**Kick-off memo: kerosene cargo drone**

A pipeline operator's flight team carries spares to compressor stations that have no road. Battery drones can't be charged out there, but kerosene is on site. The team wants a turbine-powered quadcopter cargo drone with a ring round each rotor, and will service it itself. We build five a year. It is a premium product: reliability comes before price.

**It must**
- carry 4 kg in the team's cargo box, 140 mm square and 250 mm high, which hangs on four M4 bolts at 60 x 75 mm;
- hold at least 7 litres of kerosene;
- use the team's standard turboshaft: 8 kW at 7,500 rpm, 95 mm casing, 12 mm keyed output shaft, 2.6 kg, with its own controller and battery;
- give full thrust of at least 1.3 times its all-up weight;
- weigh 27 kg empty;
- fit a trailer bay 2.4 m wide, 2.2 m long and 0.7 m high, without dismantling;
- land at 2 g on dusty, unprepared ground that slopes up to 10 degrees, in dry weather;
- keep the blades clear of a ring that is pushed with 40 N;
- let someone outside the rotors stop the engine, while the flight controls stay alive;
- have a way down that still works when the engine, the drive or the flight electrics have failed;
- run its flight controls on 7.4 V packs, which the team already charges;
- go 100 flight hours between overhauls of the drive, with bearings and other wearing drive parts from catalogues.

**The maker** is a small machining and sheet-metal shop. It doesn't work carbon fibre and cuts no gears, so anything of that kind is bought ready to fit. At five a year, no mould or press tool will pay that serves only one piece.

# The design

**What four rotors must lift**

The brief's limits give 27 + 4 + 7 x 0.8 = 36.6 kg, or 90 N a rotor in hover and 117 N at 1.3 times. The trailer's width allows rotors of 864 mm, each sweeping 0.586 m². At 2,500 rpm each takes a quarter of the engine: 7.5 N m x 262 rad/s = 1.96 kW. A thrust of 145 N ideally needs 145 x √(145 / (2 x 1.225 x 0.586)) = 1.46 kW, which asks for a rotor efficiency of 0.74. After drive losses I count on 140 N.

**One engine, four rotors**

A generator and four motors would be the simplest layout. Two conversions at 92% leave 6.8 kW instead of about 7.6 kW through shafts, which costs 7% of the thrust. A generator and four motor controllers would also need cooling. I choose shafts, which this shop can make.

Geared rotors all turn at one speed, so fixed blades couldn't steer. Each rotor therefore gets collective pitch.

Four diagonal shafts would need one crowded gearbox in the middle. Instead, a long shaft feeds two cross shafts 960 mm apart. Each runs right through, so its left and right masts turn opposite ways. The rear gearbox is the front one turned over, which reverses the rear pair. The arms' pieces differ only in the blades and spiders; on two of the rotors the grips are turned over.

**From 7,500 to 2,500 rpm inside 142 mm**

In line with the long shaft, the engine would block it and still need a reduction. It lies above the deck, 164 mm over the shaft, and drives down through a bought centrifugal clutch and a toothed belt of 24 to 72 teeth. The pull is 10.2 N m / 19.1 mm = 534 N, or 10.7 N per mm on a 50 mm belt; a 25 mm belt would see twice that. An 8 mm pitch with 66 teeth makes a 168 mm pulley, too wide for the fuselage. The 5 mm pitch gives 118 mm over the flange, and the lower rails are notched for it. A sliding roller sets the tension.

**Torque that can pile up at one end**

The long shaft normally carries half of the 30.6 N m. With the front pair pitched hard and the rear pair idling, I estimate 26 N m. On a 12.65 mm tube with a 9.5 mm bore that is 96 MPa, and about four times as much at the pin holes: 384 MPa. Aluminium 6061 yields near 240, so this tube is 42CrMo4. The arms' tubes carry half that torque, about 190 MPa at the holes, and are aluminium for now; fatigue there must be worked out before release and may call for steel.

Near its middle each tube runs in a steady bearing, cushioned by an O-ring. The ring would roll off a bearing only 4 mm wide, so it sits in the groove of a turned carrier, 7 mm wide.

Bought hardened mitre gears turn the corners: module 2 in the middle, 1.5 at the tips. Dust calls for closed boxes with sealed bearings and semi-fluid grease. At the tips a clear copolyester cover closes the cage, so the gears can be inspected. The pinion's nearer bearing takes about 1.2 kN at full power: (5.4 / 1.2)³ x 10⁶ / (60 x 2,500) = 608 hours.

The housings are milled, and both cross-shaft seats are reamed in one pass. Dowel holes are reamed through mating pieces together, which suits five sets a year.

**Arms and rings**

An arm is a 31.75 x 1.2 mm tube of 6061. Where it leaves its clamp, 145 N x 451 mm / 848 mm³ = 77 MPa.

The rings are guards; I count no thrust from them. Each is a rolled 5052 strip, 60 mm deep, with a tube welded on as its lip. It is screwed to the arm's root block, braced by two bought carbon stays, and stands 18.8 mm off the blade tips.

**Blades that must not flutter**

Hub and spindles are one piece of steel. Each grip turns on two radial bearings and one thrust bearing. The blades are phenolic laminate, cut on both faces. A plain solid blade has its mass too far back, which invites flutter. So the section is thickest at 14% of the chord, the pitch axis lies at 26%, and two tungsten rods sit under the leading edge. The larger rod pulls 0.027 x 0.2125 x 262² = 394 N. I estimate 1,600 N for the whole blade, which is 1,600 / (5 x 14) = 23 MPa under its bolt.

**Pitch from the arm's root**

I put the servos at the arm roots; at the tips they would load the arms and stand in the rotor wash. A carbon rod runs out to a crank, which moves a slider on the mast. At an estimated 0.48 N m a blade, the slider needs 3 x 0.48 / 0.016 = 90 N. The crank's arms are equal, so a 12 mm servo horn needs 1.1 N m, against 2 N m rated. The blade horns trail, so this load keeps the thin rod in tension.

**Frame, legs and cargo**

Square 6061 tubes and laser-cut side plates make the fuselage. Aluminium sheet that is bent, such as the payload cradle, is softer 5052. Two bent hoops carry skids 700 mm apart. The cradle is 333 mm above the ground, which leaves 83 mm under the cargo box.

**Fuel, wiring and the way down**

Two tanks of 3.9 litres, with spun ends, sit beside the fuselage. They are in series: the vented left one refills the right one, which feeds the engine through a bubble trap, hand valve, filter, pump and solenoid valve. All but the trap are reached from below, the filter and pump once the payload cradle is off.

Two 7.4 V packs, each with its own fuse and diode, feed the pitch servos and autopilot. The engine's 9.9 V supply is separate and passes through a lanyard switch at the tail. Pulling the lanyard stops the pump and shuts the valve, while pitch control stays alive. A free cord could be drawn into the rotors, so it runs inside a tube, screwed under the deck, to a handle 7 mm behind the rear rings. Once pulled off the switch, at most 100 mm of it hangs loose at the tail, and the blades are 160 mm away. The cord is slack, so a dab of silicone, about 10 mm², keeps the handle on the tube's end. At an estimated 2 MPa it tears at 20 N, and it is renewed after each pull. Leads run along the side plates, clear of the belt.

A bought parachute with its own battery and trigger lies in the nose tube. A pack for 40 kg, 200 mm long, would be too small with full tanks. I take the one for 45 kg, estimate its length at 200 x 45 / 40 = 225 mm, and cut the tube to suit. Its bridle holds on the front gearbox.

**Assembly and service**

The undercarriage is welded first. Rails, front gearbox, long shaft and the rear unit with its belt follow, then sides, deck and engine. Arms are built and greased on the bench, then clamped on. For a new belt the engine is unstrapped and slid 77 mm forward; a sliding sleeve opens the long shaft to let the belt through.

**Check against the brief**

- Payload and box: met; 4 kg on the 60 x 75 mm pattern. At 2 g the cradle sees 39 N x 28 mm / 47 mm³ = 23 MPa; 5052 yields near 190.
- Fuel: met, 7.8 litres.
- Engine: met; strapped in two cradles, the front one bored for its 95 mm casing.
- Thrust: not shown. 4 x 140 = 560 N against 400 N with full tanks is 1.40, but only if the rotors reach the assumed 0.74. A stand must show at least 130 N each before release, or blades or weight must change.
- Empty mass: missed. The 27 kg remains the specified budget, but I estimate 30.5 kg, largely because plates and tubes are aluminium. Will the team accept it? If not, at least 3.5 kg must come out, and what bought carbon parts would save and cost has to be worked out.
- Trailer: met; 2.15 m wide, 1.99 m long, 0.63 m high.
- Slope: met; with the centre of mass at most 0.45 m up, it tips at about 38 degrees.
- Landing at 2 g: not yet met. A stone midway under one skid gives 73 MPa with half the load. On a slope one skid can land first and see up to 145, and its 6061-T4 may yield at 110: it needs a thicker wall, or hardening after welding.
- Dust: not yet met. The gearboxes are closed, but the belt and the grips' thrust bearings are open and must be inspected, and the engine's intake has a screen but no filter. A filter for it, and covers for those bearings, have to be designed.
- 40 N on a ring: to be tested; I estimate 50 N to reach the blades.
- Engine stop: met; the lanyard's handle is behind the rear rings, and its cord is guided clear of the blades. The pull that it needs is to be tested.
- Way down: to be tested. The parachute is rated for 45 kg, and with full tanks the aircraft weighs 30.53 + 4 + 6.24 = 40.8 kg. The supplier has to confirm the pack's length, and the least height at which it still opens in time.
- 7.4 V controls: met; 13 A at stall, against a 15 A fuse on each pack.
- 100 hours: the pinion bearings meet it by calculation; the rest is to be tested.
- Catalogue wear parts: missed in part. Ball bearings, gears, belt and O-rings are bought, but the sliding hexagon couplings and the bronze sleeves on the masts are made in the shop. Bought splined couplings, with bought shaft ends to match, must replace the first, and the sleeves need bought bushes. Still to be worked out are the torque and the room, as those ends must pass through 10 and 12 mm bearings.
- Cost: not costed.

Some weak spots stay open. One engine and one belt carry everything. The belt must be a high-power grade, and its supplier has to confirm 12 kW on the small pulley. The shafts have torsional resonances below running speed, so run-up must pass through them briskly. There is no rotor brake, so the blades coast on after a stop and can injure anyone who reaches in. Everyone must keep clear until they stand still, and two labels on each ring say so, one at its outer side and one at the aircraft's end. The team must say whether that is enough, or a brake must be added. Blade flutter and the grips' thrust bearings need a run on a stand before flight.

**Still missing from the model below**

- Release waits for these: splined couplings with their shaft ends, bushes for the sleeves, stronger skids, an intake filter, bearing covers, the fatigue check of the arms' drive tubes, the thrust test, and the team's answers on weight and a rotor brake.

design.py (build123d, millimetres) builds the pieces and their assembly, and ends with product, the parts list, where each made piece names the folder of its shop programs. Its other words: bodies: what moves as one, the first standing still; joins: how the copies of a body hold; joints: a tree, each at 0 in the pose drawn; stops: copies that meet at the end of a range; loops: pins that close a linkage; couples: gears, screws, belts and cables; cables: drawn only; order: each copy with the way it comes from, and how far; show: about six seconds of the product at work; carries: the load of its use; yearly: how many are made in a year; spec: the ratings, loads, sizes and flows of such a product; drives: what moves each axis; tools: tool points with their payload; balances: it walks, flies, swims or balances; tolerances: datums, sizes and fits that matter, by piece. Part 1 of 4:

FILE: design.py
"""Turbine quadrotor: one turboshaft turns four three-blade rotors with collective pitch."""
from collections import namedtuple
from functools import cache
from math import acos, asin, atan2, cos, degrees, hypot, pi, radians, sin, sqrt, tan

from build123d import *


X, Y, Z = Vector(1, 0, 0), Vector(0, 1, 0), Vector(0, 0, 1)
BOTH = (1, -1)
PITCH = {2: 0.4, 3: 0.5, 4: 0.7, 5: 0.8, 6: 1, 8: 1, 12: 0.5, 24: 1.5}  # fine from M8 up
CLEAR = {3: 3.4, 4: 4.5, 5: 5.5, 6: 6.6}
EDGE, LEAD_IN = 0.3, 0.4  # chamfers on turned ends and bores, and on milled seats
SLIP = 0.05  # play of a slip or bonded fit
REAM_ROOM = 0.6  # drilled beyond a blind reamed hole
SKIN, THIN, PLATE, BEND_R = 0.91, 1.52, 1.9, 1.5
WALL, LIGHT_WALL = 1.6, 1.2  # of the stock tubes
CLINCH_D, RIVET_D, RIVET_HEAD, RIVET_THREAD = 4.2, 5, 6, (3, 7.5)  # M3 clinch nuts in sheet, rivet nuts in tube

Drilled = namedtuple("Drilled", "at along d depth tap sink ream through")
Turned = namedtuple("Turned", "outside bore grooves")


def drilled(at, along, d, depth, sink=0, ream=False, through=True):
    return Drilled(Vector(at), Vector(along), d, depth, 0, sink, ream, through)


def tapped(at, along, size, depth, through=False):
    return Drilled(Vector(at), Vector(along), round(size - PITCH[size], 1), depth, size, 0, False, through)


def contour(start, steps, lead):
    """(radius, z) along steps of (diameter, end), with the corners that stand out chamfered by lead."""
    points = []
    for k, (d, end) in enumerate(steps):
        free = [not 0 <= j < len(steps) or (steps[j][0] - d) * lead > 0 for j in (k - 1, k + 1)]
        points += [(d / 2 + lead, start), (d / 2, start + abs(lead))] if free[0] else [(d / 2, start)]
        points += [(d / 2, end - abs(lead)), (d / 2 + lead, end)] if free[1] else [(d / 2, end)]
        start = end
    return points


def turned(start, outside, bore=(), grooves=()):
    """A round piece along z: outside and bore as (diameter, end), grooves as (diameter, from, to)."""
    return Turned(contour(start, outside, -EDGE), contour(start, bore, EDGE), grooves)


# ---------------------------------------------------------------- layout
AXIS_Z, ARM_Y, MAST_X = 398, 480, 615
AZIMUTHS = (99, 189, 153, 63)  # front right, front left, rear right, rear left, from the arm
HANDS = (1, -1, -1, 1)  # 1: anticlockwise from above
BLADES = 3

# ---------------------------------------------------------------- fuselage
HALF_W, BELLY_Z, TOP_Z = 73, 350, 478
INNER = HALF_W - PLATE
FRONT_Y, SHOULDER_Y = -742, -545
REAR_Y = 600
RAIL, TOP_RAIL = 25.4, 19.05
RAIL_X, RAIL_Z, FLOOR_Z = INNER - RAIL / 2, BELLY_Z + RAIL / 2, BELLY_Z + RAIL
TOP_RAIL_X, TOP_RAIL_Z, ROOF_Z = INNER - TOP_RAIL / 2, TOP_Z - TOP_RAIL / 2, TOP_Z - TOP_RAIL
DECK_Z, TRAY_Z = TOP_Z + PLATE, FLOOR_Z + THIN
LOW_ROW = tuple(range(-725, REAR_Y, 119))
HIGH_ROW = tuple(range(-520, REAR_Y, 122))
DECK_ROW = (-200, -22, 75, 245, 420)
TRUSS = ((-425, -235), (-180, -75), (-45, 22), (75, 220), (230, 365))  # bays with two windows each
TRUSS_Z, TRUSS_BAR, TRUSS_R = (385, 452), 9, 5
NOSE_WINDOW = ((-690, 385), (-560, 385), (-560, 450))
LEAD_HOLE_D, LEAD_HOLE_Y = 10, 44
SERVICE_PLUG, SERVICE_AT, SERVICE_LEAN = (8, 5, 20), (107, -ARM_Y - LEAD_HOLE_Y, 366), 18  # the autopilot's service lead hangs out ahead of the front right arm
GROMMET = turned(-PLATE - 1.5, [(13, -PLATE), (LEAD_HOLE_D, 0), (13, 1.5)], [(6.5, 1.5)])
BULKHEAD_T, BULKHEAD_YS = 6.35, (-538, -60, 590)
BULKHEAD_ZS = (392, 442)
BULKHEAD_WINDOW = (40, 417, 38, 64)  # x, z, width, height
TRAY_YS, TRAY_ROW = (-52, 268), (-40, 105, 256)
PAYLOAD_Y, PAYLOAD_L, PAYLOAD_PITCH, PAYLOAD_HOLES = 100, 130, 100, (60, 75)  # the load hangs on four M4 bolts, clear of the fuel gear
PAYLOAD_W, PAYLOAD_DROP, PAYLOAD_FOOT, PAYLOAD_R = 92, 16, 24, 2
PAYLOAD_ROW = tuple(PAYLOAD_Y + s * PAYLOAD_PITCH / 2 for s in BOTH)
COVER_YS, COVER_W, COVER_H, COVER_GAP = (-456, -223), 122, 30, 0.3
COVER_POSTS = [(s * 46, y) for y in (-444, -235) for s in BOTH]
ANTENNA_PLATE, ANTENNA_Y, ANTENNA_H = (142, 85, 2), -508.5, 40
ANTENNA_POSTS = [(s * TOP_RAIL_X, ANTENNA_Y + t * 29) for t in BOTH for s in BOTH]
LONG_STUD = 8  # reaches through the deck into a rivet nut
ANTENNA_HOLES = (100, 30, 4)  # pitch across, pitch along, diameter
BELT_WINDOW = (0, 376, 100, 74)  # x, y, width, length
NOTCH_YS, NOTCH_W, NOTCH_H, NOTCH_R = (288, 422), 11, 18, 6  # the lower rails make room for the large pulley, and for the belt to come off it
# windows for leads and hoses
SERVO_PORT, BOARD_PORT, ENGINE_PORT, TRAP_PORT, BATTERY_PORT = (0, -338, 96, 30), (0, -254, 72, 66), (0, -136, 80, 20), (24, 319, 16, 24), (0, 432, 92, 22)

# ---------------------------------------------------------------- undercarriage
HOOP_D, HOOP_R, HOOP_YS, LEG_LEAN = 25.4, 100, (-410, 205), 29
SKID_D, SKID_X, SKID_R, SKID_FLAT, SKID_RISE, SKID_TIP = 31.75, 350, 200, 960, 25, 68
CLAMP_W, CLAMP_L, CLAMP_H, CLAMP_PITCH, CLAMP_GAP, ACCESS_D = 18, 48, 16, 36, 1, 9
SKID_Y, SKID_Z, HOOP_Z = sum(HOOP_YS) / 2, SKID_D / 2, BELLY_Z - CLAMP_H
LEG_SEAT = 6  # the leg ends so far from the skid's axis
KNEE_X = SKID_X - (HOOP_Z - SKID_Z) * tan(radians(LEG_LEAN))
BRACE_AT = (40, 292)  # up the leg from the skid
BRACE_D, BRACE_EYE, EYE_T, EYE_D, EYE_L = 6.35, 80, 3, 9, 90
LEG_BUSH = (6.35, 0.9)  # tube that keeps the brace screws from crushing the legs
SKID_CAP = turned(-12, [(SKID_D - 2 * LIGHT_WALL - 0.35, 0), (SKID_D, 3)])
LOCK_SLEEVE_L, LOCK_SLEEVE_LAP = 26, 16
LOCK_SLEEVE = turned(0, [(12, 7), (10, LOCK_SLEEVE_L)])  # a jam nut on the eye bolt, which keeps the brace's length
LOCK_SLEEVE_HOLES = [drilled((0, 0, LOCK_SLEEVE_L), -Z, 6.5, LOCK_SLEEVE_LAP, through=False), tapped((0, 0, 0), Z, 3, LOCK_SLEEVE_L - LOCK_SLEEVE_LAP, True)]

# ---------------------------------------------------------------- bearings, keys and gears
B6001, B6901, B6000, B6900, B6800, B6701 = (12, 28, 8), (12, 24, 6), (10, 26, 8), (10, 22, 6), (10, 19, 5), (12, 18, 4)  # all sealed
MR148, R1212 = (8, 14, 4), (12.7, 19.05, 4)
PINION_SEAT, DRIVE_SEAT, INPUT_SEAT, MAST_SEAT, TIP_SEAT, SLIDER_SEAT = (size[1] - 0.01 for size in (B6001, B6901, B6000, B6900, B6800, B6701))  # M7
KEY_DEPTH = {3: (1.8, 1.4), 4: (2.5, 1.8)}  # ISO 773: in the shaft, in the hub
CLIP_GROOVE = {10: 9.6, 12: 11.5}  # DIN 471
CLIP_W, COLLAR = 1.1, 3
HEX_AF, HEX_L, HEX_BLANK = 8, 14, 9
MITRE_TEETH, BACKLASH = 20, 0.16
Mitre = namedtuple("Mitre", "module face bore key front back hub end")
TEE_GEAR = Mitre(2, 9, 12, 4, 15, 22.5, 20, 31)
TIP_GEAR = Mitre(1.5, 7, 10.04, 3, 11, 17, 26, 18)  # bonded on its shaft as well as keyed
Keyway = namedtuple("Keyway", "d width length at")
TEE_KEY, TIP_KEY = Keyway(12, 4, 16, 23), Keyway(10, 3, 7, 14.5)  # square-ended, as long as the hubs

# ---------------------------------------------------------------- T gearboxes, from the gears' apex
TEE_BACK, TEE_FACE, TEE_H, TEE_MID, TEE_MID_W = -25, TEE_GEAR.end, AXIS_Z - FLOOR_Z, 26, 44
TEE_POCKET, TEE_POCKET_R = (76, 46, 53.5), 10
TEE_SEAT = TEE_POCKET[0] / 2 + 1  # the cross shaft's bearings sit close beside the gear room
GEAR_SHIM = 0.5  # chosen for the backlash, behind the bearing that takes the gear's thrust; the other bearing has as much end play
PILOT = INNER - TEE_SEAT - B6901[2] - GEAR_SHIM  # of the root fitting, which reaches along the seat to the bearing
ROOT_BOLT = 16.6
TEE_BOLTS = [(s * 44, t * 15) for s in BOTH for t in BOTH]
TEE_HOLES = [*[tapped((s * INNER, a * ROOT_BOLT, b * ROOT_BOLT), -s * X, 4, 10) for s in BOTH for a in BOTH for b in BOTH],
             *[tapped((x, TEE_FACE, z), -Y, 4, 9) for x, z in TEE_BOLTS]]
TEE_DOWEL, DOWEL_XS = (4, 10), (44, -44)  # they place the pinion carrier
TEE_DOWELS = [drilled((x, TEE_FACE, 0), -Y, TEE_DOWEL[0], 6, ream=True, through=False) for x in DOWEL_XS]
# Each box holds 60 ml of semi-fluid gear grease, between its sealed bearings and a liquid gasket under the carrier: nipple below, breather above.
GREASE_PORTS = [tapped((-20, 5, s * TEE_MID), -s * Z, 5, TEE_MID - TEE_POCKET[1] / 2, True) for s in BOTH]
NIPPLE, BREATHER = (6.5, 11), (6, 8)  # head, height
ANCHOR_TAPS = [tapped((s * 48, TEE_BACK, 12), Y, 6, 11.5) for s in BOTH]  # the front box takes the parachute's bridle
ANCHOR_EYE, ANCHOR_BAR, ANCHOR_COLLAR, ANCHOR_SHANK = 12, 5, (14, 4), 10
TEE_WAY = 20
# The pinion runs in two 6001 bearings 63 apart; the nearer takes 1.2 kN at full power, for 600 hours.
CARRIER_T, CARRIER_W, CARRIER_BOSS, CARRIER_END, CARRIER_LIP, CARRIER_WAY = 5, 100, 36, 102, 2, 24
# A spiral ring in the carrier's collar keeps both bearings against the lip, and so the pinion at its backlash.
CARRIER_COLLAR_D, CARRIER_COLLAR_L, CARRIER_GROOVE, CARRIER_GROOVE_W = 34, 4, 29.4, 1.3  # groove to DIN 472
CARRIER_MOUTH, CARRIER_GROOVE_AT = TEE_FACE - CARRIER_COLLAR_L, TEE_FACE - 1.2
PINION_CLIP = (CARRIER_GROOVE, 24.6, 1.14)  # outside, inside, thickness: it has no lugs, and clears the gear's hub
REGISTER_D, REGISTER_AT = 34, 67  # the drive plate sits on the rear carrier, whose end reaches into the large pulley
BEARING_SPACER = turned(TEE_FACE + B6001[2], [(B6001[1] - 2 * SLIP, CARRIER_END - B6001[2])], [(CARRIER_WAY, CARRIER_END - B6001[2])])
CARRIER_HOLES = [drilled((x, z, TEE_FACE + CARRIER_T), -Z, CLEAR[4], CARRIER_T) for x, z in TEE_BOLTS]
CARRIER_DOWELS = [drilled((x, 0, TEE_FACE), Z, TEE_DOWEL[0], CARRIER_T, ream=True) for x in DOWEL_XS]
CROSS_END = 86
CROSS_SHAFT = turned(-CROSS_END, [(HEX_BLANK, HEX_L - CROSS_END), (12, -TEE_SEAT), (15, TEE_GEAR.front), (12, CROSS_END - HEX_L), (HEX_BLANK, CROSS_END)])
CROSS_SPACER = turned(TEE_GEAR.end, [(15, TEE_SEAT)], [(12.1, TEE_SEAT)])
PINION_END, MAIN_END = 120, 153

# ---------------------------------------------------------------- belt stage
BELT_PITCH, BELT_W, BELT_T, BELT_Y = 5, 50, 1.7, 345
BIG_TEETH, SMALL_TEETH, PULLEY_W, FLANGE_T = 72, 24, BELT_W + 1, 3
GROOVE_D, GROOVE_DEPTH, GROOVE_FLARE, TOOTH_TIP_R, PITCH_LINE = 3.3, 2.2, 10, 0.45, 0.57  # HTD 5M
BIG_R, SMALL_R = (n * BELT_PITCH / (2 * pi) - PITCH_LINE for n in (BIG_TEETH, SMALL_TEETH))
ENGINE_Z = AXIS_Z + 164
DRIVE_PLATE_Y, DRIVE_PLATE_T = 402, 9.53
PULLEY_BOSS, PULLEY_HUB_D, PULLEY_RIM_D, PULLEY_WEB = 32, 26, 103, (23, 29)  # the large pulley is dished on both sides
STUB_SEAT = DRIVE_PLATE_Y + DRIVE_PLATE_T
BIG_PULLEY = turned(PULLEY_W, [(118, PULLEY_W + FLANGE_T)])  # its flange
PULLEY_HUB = turned(0, [(PULLEY_HUB_D, PULLEY_WEB[1]), (15.5, PULLEY_BOSS)])
SMALL_PULLEY = turned(-FLANGE_T, [(42, 0), (15.5, STUB_SEAT - BELT_Y)])
PULLEY_WINDOWS = (6, 29, 23)  # count, radius, diameter
PULLEY_KEY = Keyway(12, 4, 26, ARM_Y - BELT_Y - PULLEY_BOSS / 2)
STUB_KEY, CLUTCH_KEY = PULLEY_KEY._replace(at=BELT_Y + PULLEY_W / 2), Keyway(12, 4, 16, 306)
ROLLER_X, ROLLER_Z, ROLLER_R, ROLLER_REACH = 38, 513, 20, DRIVE_PLATE_Y - BELT_Y
ROLLER_SLOT_X, ROLLER_SLOT, ROLLER_STUD_OUT = 35.5, (12, 6.6), 11  # the roller slides inward to tension the belt
DRIVE_PLATE_NECK, DRIVE_PLATE_TOP = 48, 534
DRIVE_PLATE_WINDOWS = ((55, 420, 14, 60), (-55, 420, 14, 60), (0, 450, 64, 44))
# The stub's bracket has wide holes: it finds its place on the engine's stub and is then clamped.
BRACKET_R, BRACKET_FOOT, BRACKET_HOLE = 22, 486, CLEAR[6]
BRACKET_BOLTS = [(s * 13, z) for z in (496, 524) for s in BOTH]
BRACKET_TAPS = [tapped((x, z, 0), Z, 5, DRIVE_PLATE_T, True) for x, z in BRACKET_BOLTS]
PINION_SHAFT = turned(TEE_GEAR.front - COLLAR, [(15, TEE_GEAR.front), (12, PINION_END - HEX_L), (HEX_BLANK, PINION_END)], grooves=[(CLIP_GROOVE[12], CARRIER_END, CARRIER_END + CLIP_W)])
MAIN_SHAFT = turned(TEE_GEAR.front - COLLAR, [(15, TEE_GEAR.front), (12, MAIN_END - HEX_L), (HEX_BLANK, MAIN_END)],
                    grooves=[(CLIP_GROOVE[12], z, z + CLIP_W) for z in (CARRIER_END, ARM_Y - BELT_Y)])
DRIVE_PLATE_HOLES = [tapped((s * INNER, z, DRIVE_PLATE_T / 2), -s * X, 3, 7) for s in BOTH for z in BULKHEAD_ZS]
PICKUP_D, PICKUP_L, PICKUP_GAP, PICKUP_NUT = 8, 45, 1, (13, 4)  # M8 x 1 barrel to EN 60947-5-2; it reads the pulley's windows
PICKUP_OUT = DRIVE_PLATE_Y - BELT_Y - PULLEY_WEB[1] - PICKUP_GAP
PICKUP_HOLE = tapped((PULLEY_WINDOWS[1], AXIS_Z, DRIVE_PLATE_T), -Z, PICKUP_D, DRIVE_PLATE_T, True)

# ---------------------------------------------------------------- drive tubes
DRIVE_STOCK, END_FLOAT = R1212[0], 0.25
DRIVE_D = DRIVE_STOCK - SLIP  # ground
COUPLING_D, COUPLING_HEX, COUPLING_L, COUPLING_PIN = 17, 14, 30, 22
COUPLING = turned(0, [(COUPLING_D, COUPLING_L)], [(HEX_AF, COUPLING_HEX), (DRIVE_STOCK, COUPLING_L)])
COUPLING_HOLES = [drilled((COUPLING_D / 2, 0, COUPLING_PIN), -X, 3, COUPLING_D, ream=True)]
SPRING_PIN = turned(0, [(3.04, 16)], [(1.5, 16)])  # ISO 8748; its coil is drawn as a sleeve that presses on the hole
INPUT_D, INPUT_END = 10.01, 131  # m5
ARM_DRIVE = (CROSS_END + END_FLOAT, MAST_X - INPUT_END - END_FLOAT)
# Hexagons alone drive the rear joint. Unbolted, its sleeve slides forward on the stem and lets a new belt through the gap.
BELT_GAP, STEM_L, STEM_ROOT, SLIDING_D, SLIDING_LAP = 6, 32, 10, 14, 12
STEM_END = STEM_ROOT - STEM_L
SLIDING_BOLT = STEM_END + 5
LONG_DRIVE = (PINION_END - ARM_Y + END_FLOAT, ARM_Y - MAIN_END - BELT_GAP + STEM_END - COUPLING_HEX)
SHAFT_END = turned(STEM_END, [(HEX_BLANK, STEM_ROOT), (COUPLING_D, COUPLING_L)])
SLIDING_ENDS = (STEM_END - BELT_GAP - SLIDING_LAP, STEM_END + SLIDING_LAP)
SLIDING = turned(SLIDING_ENDS[0], [(SLIDING_D, SLIDING_ENDS[1])], [(HEX_AF, SLIDING_ENDS[1])])
SLIDING_HOLE, STEM_HOLE = (drilled((0, d / 2, SLIDING_BOLT), -Y, 3.1, d) for d in (SLIDING_D, HEX_AF - 2 * SLIP))
STEADY_X, STEADY_T = 290, 7
STEADY_RING = (22.4, 3.55)  # O-ring, drawn relaxed: inside, thickness
STEADY_CARRIER = turned(-STEADY_T / 2, [(28.4, STEADY_T / 2)], [(R1212[1], STEADY_T / 2)], [(23, -2.4, 2.4)])  # its groove keeps the O-ring, which would roll off the narrow bearing

# ---------------------------------------------------------------- arms
ARM_D = 31.75
ARM_BORE, ARM_SEAT = ARM_D - 2 * LIGHT_WALL, 29.6  # the stock's bore, and the seats of both spigots
GUARD_R, GUARD_H, GUARD_Z, GUARD_T = 452, 60, 17, 1.21
RIM_D, RIM_WALL = 6.35, 0.9  # the guard's rounded lip is a tube, stitch-welded to the strip
RIM_R, RIM_Z = GUARD_R + RIM_D / 2, GUARD_Z + GUARD_H - RIM_D / 2
WARNING, WARNING_Z = (120, 30, 0.3), 30  # length, height, thickness
GUARD_X, GUARD_LEDGE = MAST_X - GUARD_R, 1
BLOCK_X, BLOCK_END, BLOCK_HALF, BLOCK_LOW, BLOCK_BORE = 98, GUARD_X + GUARD_LEDGE, 20, -26, ARM_D + SLIP
UPSTAND_X, UPSTAND_Z, SLIT = 122, 40, 2.4
UPSTAND_WINDOW = (137, 28, 22, 16)  # x, z, length, width
PEG_X = 110  # the screw that clocks the arm
FLANGE_D, ROOT_FLANGE_T, ROOT_END = 56, 5, 87
ROOT_FITTING = turned(-PLATE - PILOT, [(DRIVE_SEAT - SLIP, 0), (FLANGE_D, ROOT_FLANGE_T), (38, BLOCK_X - HALF_W), (ARM_SEAT - SLIP, ROOT_END)], [(TEE_WAY, ROOT_END)])
ROOT_HOLES = [drilled((a * ROOT_BOLT, b * ROOT_BOLT, ROOT_FLANGE_T), -Z, CLEAR[4], ROOT_FLANGE_T) for a in BOTH for b in BOTH]
ROOT_PEG = tapped(((ARM_SEAT - SLIP) / 2, 0, PEG_X - HALF_W), -X, 4, 5, True)
Servo = namedtuple("Servo", "length width height offset ear ear_t span pitch rows hole spline")
SERVO = Servo(40, 20, 37, 10, 9, 2.5, 55, 48, (5, -5), 4.2, 6)  # standard size, holes 48 x 10
MICRO_SERVO = Servo(23, 12, 22, 5.5, 4.5, 2, 32, 28, (0,), 2.4, 4.8)
SERVO_X, SERVO_Y, HORN_R, HORN_T = 120.5, 33.5, 12, 3
LUG_W, LUG_H = 7, 18  # 41 between the lugs
# On its carbon stays a guard sags 5 mm, and it takes 50 N to push it to the blade tips.
STAY_D, STAY_WALL, STAY_Z, STAY_ROOT, STAY_AT, STAY_SHORT = 12, 1, 28, (-443, 19), 45, 14
SOCKET_W, SOCKET_L, YOKE_WEB, YOKE_H, YOKE_R = 16, 25, 6, 20, 4.2
SHOE_D, SHOE_PLUG = 13, 20
GUARD_SCREW_ZS = (STAY_Z - 5, STAY_Z + 5)
GUARD_IN = GUARD_R - GUARD_T
STAY_END = Vector(GUARD_IN * cos(radians(STAY_AT)), GUARD_IN * sin(radians(STAY_AT)), STAY_Z)
STAY_START = Vector(*STAY_ROOT, STAY_Z)
STAY_WAY, STAY_L = (STAY_END - STAY_START).normalized(), round((STAY_END - STAY_START).length) - STAY_SHORT

# ---------------------------------------------------------------- tip gearboxes, from the gears' apex
# A clear cover, bedded all round in oil-resistant liquid gasket, shuts the cage. With the three sealed (2RS) bearings it holds 8 ml of semi-fluid gear grease: nipple below, breather above.
CAGE, CAGE_T, CAGE_HALF, CAGE_WAIST, CAGE_WIDE, TIP_WAY = TIP_GEAR.end, 6, 22, 19, 25, 16
GEAR_ROOM, GEAR_MOUTH, PORT_BAY, PORT_X, ROOM_R, GASKET_GAP = 16.7, 13.4, 8.6, 17, 4.2, 0.1
BOTTOM_T, MAST_PLAY = B6900[2] + 1, 0.1
TIP_BLOCK, TIP_BARREL, TIP_SPIGOT = 46, 74, 114
POSTS, POST_EAR = [(18, 16), (18, -16)], 5.5
CAGE_BOLTS = [(-x, s * 7.5) for x in (33, 41) for s in BOTH]
CAGE_DOWEL, CAGE_DOWEL_XS = (3, 10), (-30.5, -43)  # they place both plates, and with them the mast
TIP_BODY = turned(CAGE, [(50, TIP_BLOCK), (2 * CAGE, TIP_BARREL), (ARM_SEAT - SLIP, TIP_SPIGOT)],
                  [(INPUT_SEAT, CAGE + B6000[2]), (22, CAGE + B6000[2] + 1), (TIP_WAY, TIP_SPIGOT - B6800[2]), (TIP_SEAT, TIP_SPIGOT)])
TIP_PEG_AT = 98
TIP_HOLES = [*[tapped((y, s * CAGE, -x), -s * Y, 3, 7.5) for s in BOTH for x, y in CAGE_BOLTS],
             *[drilled((0, s * CAGE, -x), -s * Y, CAGE_DOWEL[0], 5, ream=True, through=False) for s in BOTH for x in CAGE_DOWEL_XS]]
TIP_PEG = tapped((0, (ARM_SEAT - SLIP) / 2, TIP_PEG_AT), -Y, 3, 7, True)
ARM_L, ARM_SEAT_LS = MAST_X - TIP_BARREL - BLOCK_X, (63, 41)
ARM_SLIT_L = 18  # lets the band close the tube on the tip body
ARM_SEATS = [[(ARM_SEAT / 2 + EDGE, 0), (ARM_SEAT / 2, EDGE), (ARM_SEAT / 2, depth), (ARM_BORE / 2, depth + 1.5)] for depth in ARM_SEAT_LS]
ARM_TUBE = Turned([(ARM_D / 2, 0), (ARM_D / 2, ARM_L)], ARM_SEATS[0] + [(r, ARM_L - z) for r, z in ARM_SEATS[1][::-1]], ())
ARM_HOLES = [drilled((ARM_D / 2, 0, PEG_X - BLOCK_X), -X, 4.2, 2.5), drilled((-ARM_D / 2, 0, MAST_X - TIP_PEG_AT - BLOCK_X), X, 3.2, 2.5)]
TOP_HOLES, BOTTOM_HOLES = ([drilled((x, y, CAGE + t), -Z, CLEAR[3], t, sink=6.8) for x, y in CAGE_BOLTS + POSTS] for t in (CAGE_T, BOTTOM_T))
TOP_DOWELS, BOTTOM_DOWELS = ([drilled((x, 0, CAGE), Z, CAGE_DOWEL[0], t, ream=True) for x in CAGE_DOWEL_XS] for t in (CAGE_T, BOTTOM_T))
TOP_PORT, BOTTOM_PORT = (tapped((PORT_X, 0, CAGE + t), -Z, 5, t, True) for t in (CAGE_T, BOTTOM_T))
POST = turned(-CAGE, [(7.5, CAGE)])
POST_HOLES = [tapped((0, 0, s * CAGE), -s * Z, 3, 7.5) for s in BOTH]
INPUT_SHAFT = turned(TIP_GEAR.front - COLLAR, [(12.6, TIP_GEAR.front), (INPUT_D, INPUT_END - HEX_L), (HEX_BLANK, INPUT_END)], grooves=[(CLIP_GROOVE[10], TIP_SPIGOT, TIP_SPIGOT + CLIP_W)])
BAND_T, BAND_W = 0.7, 9

# ---------------------------------------------------------------- rotor heads
# Hub and spindles are one piece of steel. It sits 20 deep on the mast, H7 on k6, keyed, and a lock nut clamps it on the mast's shoulder.
HUB_Z, HUB_FLAT, HUB_D, HUB_H, HUB_BOSS, HUB_LOW, HUB_SHOULDER, HUB_CAP_D = 69, 13, 30, 12, 18, -16, 4, 6.4
MAST_D, MAST_TOP, STUD_D, STUD_L = B6800[0], HUB_Z + HUB_SHOULDER, 6, 10
MAST_STEPS = [(MAST_D, -TIP_GEAR.front), (12.6, CAGE - MAST_PLAY)]
MAST = turned(-CAGE - B6900[2], [*MAST_STEPS, (MAST_D, MAST_TOP), (STUD_D, MAST_TOP + STUD_L)], grooves=[(4.6, MAST_TOP, MAST_TOP + 1.6)])
MAST_KEY, HUB_KEY = TIP_KEY._replace(at=-TIP_KEY.at), Keyway(MAST_D, 3, 14, HUB_Z + (HUB_LOW + HUB_SHOULDER) / 2)
GUIDE = Vector(11, 0, 0).rotate(Axis.Z, 60)  # the pin that makes the spider turn with the hub
ARMS_OF_HUB = [X.rotate(Axis.Z, 360 / BLADES * j) for j in range(BLADES)]
HUB_GUIDE = drilled(GUIDE + Z * HUB_H / 2, -Z, 3.1, HUB_H)
GRIP_IN, GRIP_LIP, GRIP_LIP_D, OUTER_BEARING, THRUST_AT, SPINDLE_END = 14, 16, 11.5, 40, 44.5, 48.5
GRIP_SPACER = turned(GRIP_LIP + MR148[2], [(MR148[1] - 2 * SLIP, OUTER_BEARING)], [(GRIP_LIP_D, OUTER_BEARING)])
GRIP_D, FORK_AT, FORK_END, FORK_W, FORK_H, FORK_R = 18, 40, 84, 24, 22, 8
BLADE_ROOT_T, BLADE_BOLT = 14, 70
JAW_AT, JAW, JAW_R = 50, BLADE_ROOT_T + 2 * SLIP, 4.8  # the bearings pass between the jaws, whose faces stay whole
GRIP_HORN, GRIP_HORN_AT, GRIP_HORN_W = 16, 23, 8
GRIP_TAP = tapped((GRIP_HORN_AT, GRIP_HORN, 0), X, 3, 6)
GRIP_BOLT = drilled((BLADE_BOLT, 0, FORK_H / 2), -Z, 5.1, FORK_H)
SPINDLE = turned(HUB_FLAT - 2, [(9.5, GRIP_LIP), (MR148[0], SPINDLE_END)])
SPINDLE_TAP = tapped((0, 0, SPINDLE_END), -Z, 4, 8.5)
BLADE_HEEL, BLADE_ROOT_END, TRAILING_EDGE = 13.5, 98, 0.9
BLADE_CREST = 0.14  # of the chord: the aerofoil is thickest far forward, which keeps its tail light
BLADE_DROPS = ((0.72, 4), (0.35, 1))  # it is the sum of two drops, a full nose and a stiff wedge of a tail: share of the thickness, power of the taper
BLADE_AXIS = 0.26
# Tungsten rods balance the blade at its quarter chord. They are potted in blind grooves under the leading edge: diameter, length, inner end, and where it points
Balance = namedtuple("Balance", "d length at along")
BALANCE_RODS = [Balance(d, length, Vector(inner), (Vector(inner[0] + length, *outer) - Vector(inner)).normalized())
                for d, length, inner, outer in ((3.2, 175, (125, 10.7, 1.1), (8.2, 0.5)), (2.4, 75, (305, 8.6, 0.3), (4.6, 0.4)))]
# radius, chord, pitch angle, thickness, rise, how far the section has become an aerofoil
BLADE_ROWS = [(54, 25, 0, 18, 0, 0), (BLADE_BOLT, 25, 0, 18, 0, 0), (86, 26, 1.5, 15.5, 0, 0.1), (102, 33, 9, 10, 0, 0.45), (119, 46, 17, 7.9, 0, 0.85), (138, 55, 20, 7.5, 0, 1),
              (162, 57, 19, 7.1, 0, 1), (192, 55.5, 17, 6.6, 0, 1), (228, 51.5, 15, 6, 0, 1), (268, 47, 13, 5.4, 0, 1), (308, 42, 11.5, 4.8, 0, 1), (345, 36.5, 10, 4.2, 0, 1),
              (375, 31.5, 9, 3.7, 0.3, 1), (398, 27.5, 8.5, 3.3, 1.5, 1), (416, 22.5, 8, 2.9, 4, 1), (432, 15, 8, 2.4, 9, 1)]

# ---------------------------------------------------------------- pitch control
PIN_D, PIN_L, LINK_T, LINK_W = 4, 3, 2.66, 8  # shoulder screws, and the eyes on them
LINK_GAP = (PIN_L - LINK_T) / 2
# The blades pull the slider up: spider, thread, the sleeve's flange, bearing, and the ring's lip above it. A circlip holds the other way.
RING_Z, RING_LOW, RING_TOP, RING_LIP, RING_D, RING_ARM, RING_WAY, RING_GROOVE = 32, 29, 37, 1.5, 23, 8, 16, 19  # groove to DIN 472
SLIDER_CLIP = (RING_GROOVE, 15.2, 1)  # a spiral ring without lugs: the sleeve's flange turns inside it
SLIDER_TOP = RING_TOP - RING_LIP
SLIDER_LOW = SLIDER_TOP - B6701[2]
SPIDER_Z, SPIDER_T, SPIDER_D, SPIDER_BOSS = 45, 6, 29, 14.2
SPIDER_TOP = SPIDER_Z + SPIDER_T / 2
SPIDER_THREAD = tapped((0, 0, SLIDER_TOP), Z, B6701[0], SPIDER_TOP - SLIDER_TOP, True)
SPIDER_FACE, SPIDER_ARM = GRIP_HORN_AT - PIN_L + LINK_GAP - 0.17, (10, 19.5)
LINK_L, LINK_BARREL = HUB_Z - SPIDER_Z, (4.5, 9)  # turnbuckles, by which the blades are tracked
SLEEVE = turned(SLIDER_LOW - 1, [(13.8, SLIDER_LOW), (B6701[0], SPIDER_TOP)], [(MAST_D + 0.08, SPIDER_TOP)], [(11.3, SLIDER_TOP - 0.5, SLIDER_TOP + 0.6)])
# Every horn trails its blade: the blades' nose-down moment then keeps each thin rod in tension.
SPIDER_TAPS = {hand: [tapped(u * SPIDER_FACE - Z.cross(u) * hand * GRIP_HORN + Z * SPIDER_Z, -u, 3, 6) for u in ARMS_OF_HUB] for hand in BOTH}
SPIDER_PIN = drilled(GUIDE + Z * SPIDER_TOP, -Z, 3, SPIDER_T, ream=True)
RING_TAPS = [tapped((0, s * CAGE_HALF, RING_Z), -s * Y, 3, 6) for s in BOTH]
CRANK_ARM, CRANK_BACK, CRANK_R, CRANK_SLOT, PIVOT_W = 24, 11, 2.7, 1.5, 8
CRANK_IN = CAGE_HALF + LINK_GAP
CRANK_OUT = CRANK_IN + LINK_T
PIVOT_TAPS = [tapped((-CRANK_ARM, s * CAGE_HALF, RING_Z), -s * Y, 3, 6) for s in BOTH]
ROD_Y, ROD_Z = CRANK_OUT + PIN_L / 2, RING_Z - CRANK_ARM
SERVO_Z = ROD_Z - HORN_R
# The carbon push rod bears 68 N of push; it rings at 85 to 95 Hz, between the rotor's 42 and the blades' 125.
ROD_D, ROD_STUD, ROD_END_L, ROD_GRIP = 4, 12, 18, 8
ROD_X = SERVO_X + ROD_END_L - ROD_GRIP
ROD_L = MAST_X - CRANK_ARM - ROD_END_L + ROD_GRIP - ROD_X
ROD_SLEEVE_X, ROD_SLEEVE_D, ROD_SLEEVE_L = 315, 6.35, 20
ROD_SLEEVE_HOLE = drilled((0, 0, ROD_SLEEVE_L / 2), -Z, ROD_D + 2 * SLIP, ROD_SLEEVE_L)
LUG_Y = SERVO_Y + SERVO.ear
LUG_XS = [SERVO_X + SERVO.offset + s * SERVO.pitch / 2 for s in BOTH]
SERVO_TAPS = [tapped((x, LUG_Y, SERVO_Z + z), -Y, 3, 7) for x in LUG_XS for z in SERVO.rows]
PINCH_XS, PINCH_Z = (112, 148), -20.5
PINCH_HOLES = [drilled((x, -BLOCK_HALF, PINCH_Z), Y, CLEAR[4], BLOCK_HALF, through=False) for x in PINCH_XS]
PINCH_TAPS = [tapped((x, BLOCK_HALF, PINCH_Z), -Y, 4, BLOCK_HALF, True) for x in PINCH_XS]
GUARD_TAPS = [tapped((BLOCK_END, 0, z), -X, 4, 11.5) for z in GUARD_SCREW_ZS]
BLOCK_PEG = drilled((PEG_X, 0, BLOCK_HALF), -Z, 4.2, 5)
SERVO_RANGE = 20

# ---------------------------------------------------------------- engine, along y
CASING_R, REDUCER_R = 47.5, 33
STARTER = [(0, -204), (12, -204), (16, -199), (17, -190), (17, -166), (0, -166)]
SCREEN = [(0, -166), (18, -166), (31, -159), (41, -146), (46, -128), (0, -128)]
CASING = [(0, -128), (48.5, -128), (48.5, -120), (CASING_R, -119), (CASING_R, -15), (0, -15)]
COMBUSTOR = [(0, -15), (46.5, -15), (46.5, 42), (47.5, 43), (47.5, 50), (46, 56), (38, 68), (38, 72), (0, 72)]
COLLECTOR_YS, COLLECTOR_W, COLLECTOR_ZS = (72, 122), 100, (-40, 52)
REDUCER = [(0, 122), (26, 122), (26, 175), (REDUCER_R, 190), (REDUCER_R, 290), (0, 290)]
OUTPUT_YS, CLUTCH_R, CLUTCH_YS = (270, 318), 30, (294, 336)
STACK_T, STACK_ZS, STACK_SCREWS = SKIN, (39, 68), (42, 45)
CRADLES, CRADLE_T = ((CASING_R, -80), (REDUCER_R, 275)), 12.7  # seat and place
STRAP_T, STRAP_EAR, STRAP_BOLT, STRAP_DROP = 1.21, 21, 13, 4.5
TORQUE_HOLE = drilled((0, REDUCER_R + STRAP_T, 0), -Y, CLEAR[4], STRAP_T + 0.2)  # its screw takes the engine's torque
TORQUE_THREAD, COLLECTOR_WALL = 9, 4.2
CRADLE_TOP, CRADLE_LOW, CRADLE_FOOT = -STRAP_DROP - 0.5, DECK_Z - ENGINE_Z, 36
SHIELD_T, SHIELD_R, SHIELD_YS, SHIELD_W, SHIELD_H, SHIELD_FOOT = 0.61, 1, (-15, 185), 72, 13, 14
SHIELD_SCREWS = [(s * 45, y) for y in (0, 170) for s in BOTH]

# ---------------------------------------------------------------- tanks
TANK_X, TANK_Y, TANK_Z, TANK_R, TANK_L, TANK_T = 153, -90, 436, 58, 310, 1.21
DOME_FLAT, BAND_YS = 15, (-204, 48)
NECK_D, NECK_ZS = 30, (54, 69)
NECK = turned(NECK_ZS[0], [(NECK_D, NECK_ZS[1])])
NECK_TAP = tapped((0, 0, NECK_ZS[1]), -Z, 24, NECK_ZS[1] - NECK_ZS[0], True)
SEAL_T = 1.5  # squeezed from 1.8
CAP_D, CAP_H, CAP_PLUG, CAP_FLUTES = 36, 10, 12, (10, 7, 1.3)  # flutes: count, diameter, depth
TANK_CAP = turned(-CAP_PLUG, [(24, 0), (CAP_D, CAP_H)], grooves=[(21.8, -2.65, 0)])
CAP_HOLLOW = drilled((0, 0, -CAP_PLUG), Z, 16, 18, through=False)
# The tanks are in series: the left one, vented under the belly, keeps the sealed right one full. Each has a clunk and a standpipe
OUTLET_D, OUTLET_L, OUTLET_Z, PORT_Y, PORT_THREAD = 26, 11, 3 - TANK_R, 6.5, 5
OUTLET = turned(0, [(OUTLET_D, OUTLET_L)])
OUTLET_TAPS = [tapped((0, s * PORT_Y, OUTLET_L), -Z, 5, OUTLET_L, True) for s in BOTH]
ELBOW_Z, STANDPIPE_L = OUTLET_Z - OUTLET_L - 8, NECK_ZS[0] - OUTLET_Z
CLUNK_D, CLUNK_L, CLUNK_LOOP = 12, 20, 40
SADDLE_W, SADDLE_H, SADDLE_L, SADDLE_GROOVE, SADDLE_FOOT = 30, 62, 36, 2, 4
SADDLE_BOLTS = [(a * 10, b * 18) for a in BOTH for b in BOTH]

# ---------------------------------------------------------------- nose, from the middle of its slanted mouth
NOSE_D, NOSE_Y, NOSE_Z, NOSE_L, NOSE_SLANT = 158.75, -930, 488, 318, 45
NOSE_R = NOSE_D / 2
NOSE_BAND_YS, NOSE_BAND_W = (-719, -664), 12
KEEL_YS, KEEL_HALF, KEEL_Z, KEEL_FOOT = (-738, -645), 28, 382, 4
KEEL_ROW = (-728, -692, -655)
NOSE_CAP_T, NOSE_CAP_L, CAP_LEAD_D, RISER_HOLE_D, RISER_DROP = 3, 15, 10, 18, 62  # the bridle runs along the floor of the tube
DOOR_A, DOOR_T = NOSE_R / cos(radians(NOSE_SLANT)), THIN
HINGE_AT, KNUCKLE_R, LEAF_W, LEAF_T, LEAF_END, LEAF_SCREWS = (-119, 1), 4, 14, 3.5, -81, (-99, -87)
HINGE_W, HINGE_GAP, HINGE_BACK, HINGE_FLOOR, HINGE_END, HINGE_SCREWS = 22, 0.3, 6.5, 2.5, -46, (-68, -54)
HINGE_NUT_ROOM, DOOR_SWING = (9, 4.5), 243  # the open door hangs plumb, short of its stop
LATCH_Y, LATCH_Z, WHEEL_R, WHEEL_T, WHEEL_LIFT, WHEEL_FLAT, FINGER = -854, 582, 12, 2, 2.5, 6, (8, 17.6)
LATCH_MOUNT_L = 15

# ---------------------------------------------------------------- equipment
BOARD, BOARD_Y, BOARD_H = (96, 64, 1.6), -283, 6
BOARD_HOLES = [(a * 43, b * 27) for a in BOTH for b in BOTH]
SERVO_PLUGS = (19, -19, 32, -32)  # along the board's front edge
SIGNAL_PLUG, THROTTLE_PLUG, BATTERY_PLUGS = 0, 0, (24, -24)
PLUG_Z = DECK_Z + BOARD_H + BOARD[2] + 2
FOOT_T, FOOT_OUT = 2, 5
# length along y, width, height, and place, but width before length for the autopilot and the radio; the fuel gear hangs under the tray, in the open belly
CONTROLLER, CONTROLLER_AT = (46, 66, 28), (0, -180, DECK_Z)
PUMP, PUMP_AT = (58, 24, 26), (30, 62, FLOOR_Z)
SOLENOID, SOLENOID_AT = (24, 18, 28), (30, -12, FLOOR_Z)
FILTER, FILTER_AT = (44, 14, 17), (30, 146, FLOOR_Z)
COCK, COCK_AT = (22, 14, 16), (30, 244, FLOOR_Z)
STOP, STOP_AT = (24, 19, 32), (TOP_RAIL_X, -131, DECK_Z)
LANYARD_AT, MASTER_AT = ((s * TOP_RAIL_X, 570, DECK_Z) for s in BOTH)  # two more switches at the tail, reached from behind the guards
FUSE, FUSE_AT = (30, 14, 20), (TOP_RAIL_X, 495, DECK_Z)
# The stop cord enters its tube by a slot behind the deck, and leaves it behind the rear rings
CORD_D, CORD_TUBE, CORD_X, CORD_YS, CORD_SLOT = 3, 12.7, 45, (540, 945), (646, 24, 8)  # slot: middle, length, width
CORD_ROW = (552, 588)
CORD_SCREWS = [(CORD_X, y) for y in CORD_ROW]
CORD_Z, CORD_TOP = TOP_Z - CORD_TUBE / 2, DECK_Z + STOP[2] + 3
CORD_PLUG = 8
STOP_HANDLE = turned(-CORD_PLUG, [(8, 0), (20, 22)])
WHIP_D, WHIP_L, WHIP_STUD, WHIP_AT = 10, 85, 10, (-30, -30)  # it hangs under the tray, which is its ground plane
TRAP_D, TRAP_H, TRAP_AT = 30, 62, (TOP_RAIL_X, 322, DECK_Z)
AUTOPILOT, AUTOPILOT_AT = (44, 85, 13), (0, -402, DECK_Z)
RADIO, RADIO_AT = (26, 54, 12), (-39, -398, DECK_Z)

RECEIVER_D, RECEIVER_H = 50, 15
ENGINE_BATTERY, FLIGHT_BATTERY = (30, 135, 44), (18, 105, 34)
PACKS = ((24, 526), (-24, 526))  # the engine's, and the two flight batteries side by side
PAD_T = 2  # keeps the packs from sliding and from chafing on the deck
STRAP_W, PACK_HALF = 16, (ENGINE_BATTERY[0] / 2, FLIGHT_BATTERY[0])
PARACHUTE_D, PARACHUTE_L = 150, 225


# ================================================================ features that many pieces share
def facing(way, at=(0, 0, 0), x=None):
    """A place whose z points along way."""
    return Location(Plane(origin=at, x_dir=x, z_dir=way))


def rod(at, along, d, length, mode=Mode.ADD):
    with Locations(facing(along, at)):
        Cylinder(d / 2, length, align=(Align.CENTER, Align.CENTER, Align.MIN), mode=mode)


def block(xs, ys, zs, mode=Mode.ADD):
    with Locations(tuple(sum(v) / 2 for v in (xs, ys, zs))):
        Box(*(abs(v[1] - v[0]) for v in (xs, ys, zs)), mode=mode)


def span(half):
    return -half, half


def quartered(*corners):
    """The corners of one quarter, mirrored about both axes."""
    return [(a * x, b * y) for a, b in ((1, 1), (-1, 1), (-1, -1), (1, -1)) for x, y in corners[::a * b]]


def drill(holes):
    for h in holes:
        rod(h.at, h.along, h.tap or h.d, h.depth, Mode.SUBTRACT)
        if h.tap and not h.through:
            rod(h.at, h.along, h.d, h.depth + 2 * PITCH[h.tap], Mode.SUBTRACT)
        if h.ream and not h.through:
            rod(h.at, h.along, h.d - 0.2, h.depth + REAM_ROOM, Mode.SUBTRACT)
        if h.sink:
            with Locations(facing(h.along, h.at)):
                Cone(h.sink / 2, 0, h.sink / 2, align=(Align.CENTER, Align.CENTER, Align.MIN), mode=Mode.SUBTRACT)


def lead_in(at, along, d):
    with Locations(facing(along, at)):
        Cone(d / 2 + LEAD_IN, d / 2, LEAD_IN, align=(Align.CENTER, Align.CENTER, Align.MIN), mode=Mode.SUBTRACT)


def seat(at, along, d, depth):
    rod(at, along, d, depth, Mode.SUBTRACT)
    lead_in(at, along, d)


def half_section(points):
    with BuildSketch(Plane.XZ) as section:
        Polygon(*points, align=None)
    return section.sketch


def turn(shape):
    ends = [(0, shape.outside[-1][1]), (0, shape.outside[0][1])]
    revolve(half_section(shape.outside + (shape.bore[::-1] or ends)), Axis.Z)
    for d, start, end in shape.grooves:
        revolve(half_section([(d / 2, start), (d, start), (d, end), (d / 2, end)]), Axis.Z, mode=Mode.SUBTRACT)


def annulus(outer, inner, plane=Plane.XY):
    with BuildSketch(plane) as section:
        Circle(outer / 2)
        Circle(inner / 2, mode=Mode.SUBTRACT)
    return section.sketch


def hexagon(across_flats, z=0):
    with BuildSketch(Plane.XY.offset(z)) as section:
        RegularPolygon(across_flats / 2, 6, major_radius=False)
    return section.sketch


def hexagon_end(start, end):
    with BuildSketch(Plane.XY.offset(start)) as waste:
        Circle(HEX_BLANK)
        RegularPolygon((HEX_AF - 2 * SLIP) / 2, 6, major_radius=False, mode=Mode.SUBTRACT)
    extrude(waste.sketch, end - start, mode=Mode.SUBTRACT)


def key_floor(key):
    return key.d / 2 - KEY_DEPTH[key.width][0]


def shaft_keyway(key):
    with BuildSketch(Plane.YZ.offset(key_floor(key))) as outline:
        with Locations((0, key.at)):
            SlotCenterToCenter(key.length, key.width, rotation=90)
    extrude(outline.sketch, 2 * key.width, mode=Mode.SUBTRACT)


def hub_keyway(d, width, zs):
    block((0, d / 2 + KEY_DEPTH[width][1]), span(width / 2), zs, Mode.SUBTRACT)


def folded(points, thickness, radius, plane=Plane.XZ):
    """The section of a sheet bent along its middle line."""
    with BuildSketch(plane) as section:
        with BuildLine():
            FilletPolyline(*points, radius=radius + thickness / 2)
        trace(line_width=thickness)
    return section.sketch


def hat(width, height, foot, thickness, radius, ys):
    """A sheet that stands on two feet, along y."""
    side = [(width / 2 + foot, thickness / 2), (width / 2, thickness / 2), (width / 2, height)]
    extrude(folded(side + [(-x, z) for x, z in side[::-1]], thickness, radius, Plane.XZ.offset(-ys[1])), ys[1] - ys[0], dir=-Y)


def through(points, d, thickness):
    return [drilled((x, y, thickness), -Z, d, thickness) for x, y in points]


def feet(size, at):
    return [(at[0], at[1] + s * (size[0] / 2 + FOOT_OUT)) for s in BOTH]


# ================================================================ fuselage
def rivet_holes(size, sides, tops, bottoms=()):
    """Both side walls are drilled, so that one jig serves either side."""
    return [drilled(out * size / 2 + Y * y, -out, RIVET_D, WALL, sink=RIVET_HEAD) for out, row in ((X, sides), (-X, sides), (Z, tops), (-Z, bottoms)) for y in row]


CLAMP_YS = [y + s * CLAMP_PITCH / 2 for y in HOOP_YS for s in BOTH]
RAIL_FEET = feet(STOP, STOP_AT) + feet(FUSE, FUSE_AT) + feet(STOP, LANYARD_AT) + feet(STOP, MASTER_AT)
LOWER_RAIL_HOLES = [*rivet_holes(RAIL, LOW_ROW, TRAY_ROW + KEEL_ROW, PAYLOAD_ROW),
                    *[drilled((0, y, s * RAIL / 2), -s * Z, d, WALL) for s, d in zip(BOTH, (ACCESS_D, CLEAR[4])) for y in CLAMP_YS]]
UPPER_RAIL_HOLES = rivet_holes(TOP_RAIL, HIGH_ROW, sorted({*DECK_ROW, *(y for _, y in ANTENNA_POSTS + RAIL_FEET), TRAP_AT[1]}))


def square_tube(size, start, holes):
    with BuildPart() as part:
        block(span(size / 2), (start, REAR_Y), span(size / 2))
        block(span(size / 2 - WALL), (start, REAR_Y), span(size / 2 - WALL), Mode.SUBTRACT)
        drill(holes)
    return part.part


def make_lower_rail():
    tube = square_tube(RAIL, FRONT_Y, LOWER_RAIL_HOLES)
    with BuildPart() as part:
        add(tube)
        with BuildSketch(Plane.XY.offset(RAIL / 2)):
            with Locations((-RAIL / 2, sum(NOTCH_YS) / 2)):
                RectangleRounded(2 * NOTCH_W, NOTCH_YS[1] - NOTCH_YS[0], NOTCH_R)
        extrude(amount=-NOTCH_H, mode=Mode.SUBTRACT)
    return part.part


def make_left_lower_rail():
    return mirror(make_lower_rail(), Plane.YZ)


def make_upper_rail():
    return square_tube(TOP_RAIL, SHOULDER_Y, UPPER_RAIL_HOLES)


RAIL_SCREWS = [(y, RAIL_Z) for y in LOW_ROW] + [(y, TOP_RAIL_Z) for y in HIGH_ROW]
EDGE_SCREWS = [(y, z) for y in (*BULKHEAD_YS, DRIVE_PLATE_Y + DRIVE_PLATE_T / 2) for z in BULKHEAD_ZS]
SADDLE_NUTS = [(y + a, TANK_Z + b) for y in BAND_YS for a, b in SADDLE_BOLTS]
SIDE_NUT_HOLES = through(SADDLE_NUTS, CLINCH_D, PLATE)


def make_side_plate():
    low, high = TRUSS_Z
    with BuildPart() as part:
        with BuildSketch():
            Polygon((FRONT_Y, BELLY_Z), (REAR_Y, BELLY_Z), (REAR_Y, TOP_Z), (SHOULDER_Y, TOP_Z), (FRONT_Y, FLOOR_Z + 2), align=None)
        extrude(amount=PLATE)
        with BuildSketch() as windows:
            Polygon(*NOSE_WINDOW, align=None)
            for start, end in TRUSS:
                Polygon((start, low), (end - TRUSS_BAR, low), (start, high - TRUSS_BAR), align=None)
                Polygon((end, high), (start + TRUSS_BAR, high), (end, low + TRUSS_BAR), align=None)
            fillet(windows.vertices(), TRUSS_R)
        extrude(amount=PLATE, mode=Mode.SUBTRACT)
        drill(through(RAIL_SCREWS + EDGE_SCREWS, CLEAR[3], PLATE) + SIDE_NUT_HOLES)
        for y in span(ARM_Y):
            drill(through([(y, AXIS_Z)], B6901[1] + 0.4, PLATE))
            drill(through([(y + a * ROOT_BOLT, AXIS_Z + b * ROOT_BOLT) for a in BOTH for b in BOTH], CLEAR[4], PLATE))
            drill(through([(y + s * LEAD_HOLE_Y, AXIS_Z) for s in BOTH], LEAD_HOLE_D, PLATE))
    return part.part


DECK_SCREWS = [(s * TOP_RAIL_X, y) for y in DECK_ROW for s in BOTH]
CRADLE_SCREWS = [(s * CRADLE_FOOT, y) for _, y in CRADLES for s in BOTH]
BOARD_POSTS = [(x, BOARD_Y + y) for x, y in BOARD_HOLES]
CONTROLLER_FEET = [(s * (CONTROLLER[1] / 2 + FOOT_OUT), CONTROLLER_AT[1]) for s in BOTH]
DECK_NUTS = COVER_POSTS + BOARD_POSTS + SHIELD_SCREWS + CONTROLLER_FEET
DECK_NUT_HOLES = through(DECK_NUTS, CLINCH_D, PLATE)
DECK_FIXINGS = DECK_SCREWS + ANTENNA_POSTS + RAIL_FEET + [TRAP_AT[:2]]


def make_deck():
    with BuildPart() as part:
        block(span(HALF_W), (SHOULDER_Y, REAR_Y), (0, PLATE))
        with BuildSketch():
            for x, y, width, length in (BELT_WINDOW, SERVO_PORT, BOARD_PORT, ENGINE_PORT, TRAP_PORT, BATTERY_PORT):
                with Locations((x, y)):
                    RectangleRounded(width, length, 3)
            for (x, y), half in zip(PACKS, PACK_HALF):
                with Locations(*[(x + s * (half + 1.5), y) for s in BOTH]):
                    Rectangle(3, STRAP_W + 2)
        extrude(amount=PLATE, mode=Mode.SUBTRACT)
        drill(through(DECK_FIXINGS + CORD_SCREWS, CLEAR[3], PLATE) + through(CRADLE_SCREWS, CLEAR[4], PLATE) + DECK_NUT_HOLES)
    return part.part


def make_cord_tube():
    middle, length, width = CORD_SLOT
    with BuildPart() as part:
        block(span(CORD_TUBE / 2), CORD_YS, span(CORD_TUBE / 2))
        block(span(CORD_TUBE / 2 - WALL), CORD_YS, span(CORD_TUBE / 2 - WALL), Mode.SUBTRACT)
        with BuildSketch():
            with Locations((0, middle)):
                SlotOverall(length, width, rotation=90)
        extrude(amount=CORD_TUBE, mode=Mode.SUBTRACT)
        drill(rivet_holes(CORD_TUBE, (), CORD_ROW))
    return part.part


TRAY_SCREWS = [(s * RAIL_X, y) for y in TRAY_ROW for s in BOTH]
FUEL_FEET = feet(PUMP, PUMP_AT) + feet(SOLENOID, SOLENOID_AT) + feet(FILTER, FILTER_AT) + feet(COCK, COCK_AT)
TRAY_NUT_HOLES = through(FUEL_FEET, CLINCH_D, THIN)


def make_tray():
    with BuildPart() as part:
        block(span(INNER - 0.5), TRAY_YS, (0, THIN))
        drill(through(TRAY_SCREWS, CLEAR[3], THIN) + through([(s * RAIL_X, y) for y in CLAMP_YS[2:] for s in BOTH], ACCESS_D, THIN) + TRAY_NUT_HOLES)
        drill(through([WHIP_AT], CLEAR[6], THIN))
    return part.part


PAYLOAD_YS = (PAYLOAD_Y - PAYLOAD_L / 2, PAYLOAD_Y + PAYLOAD_L / 2)
PAYLOAD_SCREWS = [(s * RAIL_X, y) for y in PAYLOAD_ROW for s in BOTH]
PAYLOAD_BOLTS = [(a * PAYLOAD_HOLES[0] / 2, PAYLOAD_Y + b * PAYLOAD_HOLES[1] / 2) for a in BOTH for b in BOTH]


def make_payload_cradle():
    with BuildPart() as part:
        hat(PAYLOAD_W, PAYLOAD_DROP, PAYLOAD_FOOT, THIN, PAYLOAD_R, PAYLOAD_YS)
        drill(through(PAYLOAD_SCREWS, CLEAR[3], THIN) + through(PAYLOAD_BOLTS, CLEAR[4], PAYLOAD_DROP + THIN))
    return part.part


BULKHEAD_TAPS = [tapped((s * INNER, z, BULKHEAD_T / 2), -s * X, 3, 7) for s in BOTH for z in BULKHEAD_ZS]


def make_bulkhead():
    x, z, width, height = BULKHEAD_WINDOW
    with BuildPart() as part:
        block(span(INNER), (FLOOR_Z, ROOF_Z), (0, BULKHEAD_T))
        with BuildSketch():
            with Locations((x, z), (-x, z)):
                RectangleRounded(width, height, TRUSS_R)
            with Locations((0, AXIS_Z)):
                Circle(ARM_BORE / 2)
        extrude(amount=BULKHEAD_T, mode=Mode.SUBTRACT)
        drill(BULKHEAD_TAPS)
    return part.part


def make_avionics_cover():
    x, top = (COVER_W - SKIN) / 2, COVER_H + SKIN / 2
    with BuildPart() as part:
        extrude(folded([(-x, COVER_GAP), (-x, top), (x, top), (x, COVER_GAP)], SKIN, BEND_R, Plane.XZ.offset(-COVER_YS[1])), COVER_YS[1] - COVER_YS[0], dir=-Y)
        drill([drilled((x, y, COVER_H + SKIN), -Z, CLEAR[3], SKIN) for x, y in COVER_POSTS])
    return part.part


def make_antenna_plate():
    with BuildPart() as part:
        with BuildSketch():
            RectangleRounded(*ANTENNA_PLATE[:2], 2)
            with GridLocations(*ANTENNA_HOLES[:2], 2, 2):
                Circle(ANTENNA_HOLES[2] / 2, mode=Mode.SUBTRACT)
        extrude(amount=ANTENNA_PLATE[2])
        drill(through([(x, y - ANTENNA_Y) for x, y in ANTENNA_POSTS], CLEAR[3], ANTENNA_PLATE[2]))
    return part.part


# ================================================================ undercarriage
def up_leg(side):
    return Vector(-side * sin(radians(LEG_LEAN)), 0, cos(radians(LEG_LEAN)))


def on_leg(side, distance):
    return Vector(side * SKID_X, 0, SKID_Z) + up_leg(side) * distance


HOOP_HOLES = [drilled(on_leg(s, d) - Y * HOOP_D / 2, Y, LEG_BUSH[0] + SLIP, HOOP_D) for s in BOTH for d in BRACE_AT]
SKID_HOLES = [drilled((0, y - SKID_Y, SKID_D / 2), -Z, HOOP_D, SKID_D / 2 - LEG_SEAT + 1, through=False) for y in HOOP_YS]
SKID_CORNER = SKID_FLAT / 2 + SKID_R * tan(radians(SKID_RISE / 2))
SKID_WAYS = [Vector(0, s * cos(radians(SKID_RISE)), sin(radians(SKID_RISE))) for s in BOTH]
SKID_ENDS = [Y * s * SKID_CORNER + way * (SKID_CORNER - SKID_FLAT / 2 + SKID_TIP) for s, way in zip(BOTH, SKID_WAYS)]
HOOP_CORNERS = [on_leg(1, LEG_SEAT), Vector(KNEE_X, 0, HOOP_Z), Vector(-KNEE_X, 0, HOOP_Z), on_leg(-1, LEG_SEAT)]
SKID_CORNERS = [SKID_ENDS[0], Y * SKID_CORNER, -Y * SKID_CORNER, SKID_ENDS[1]]
BRACE_SPAN = (on_leg(1, BRACE_AT[0]) - on_leg(-1, BRACE_AT[1])).length
BRACE_L = round(BRACE_SPAN - 2 * BRACE_EYE)
BRACE_TAPS = [tapped((0, 0, s * BRACE_L / 2), -s * Z, 3, 12) for s in BOTH]


def bent_tube(d, wall, corners, radius, holes):
    with BuildPart() as part:
        with BuildLine() as path:
            FilletPolyline(*corners, radius=radius)
        sweep(annulus(d, d - 2 * wall, Plane(corners[0], z_dir=corners[1] - corners[0])), path.line)
        drill(holes)
    return part.part
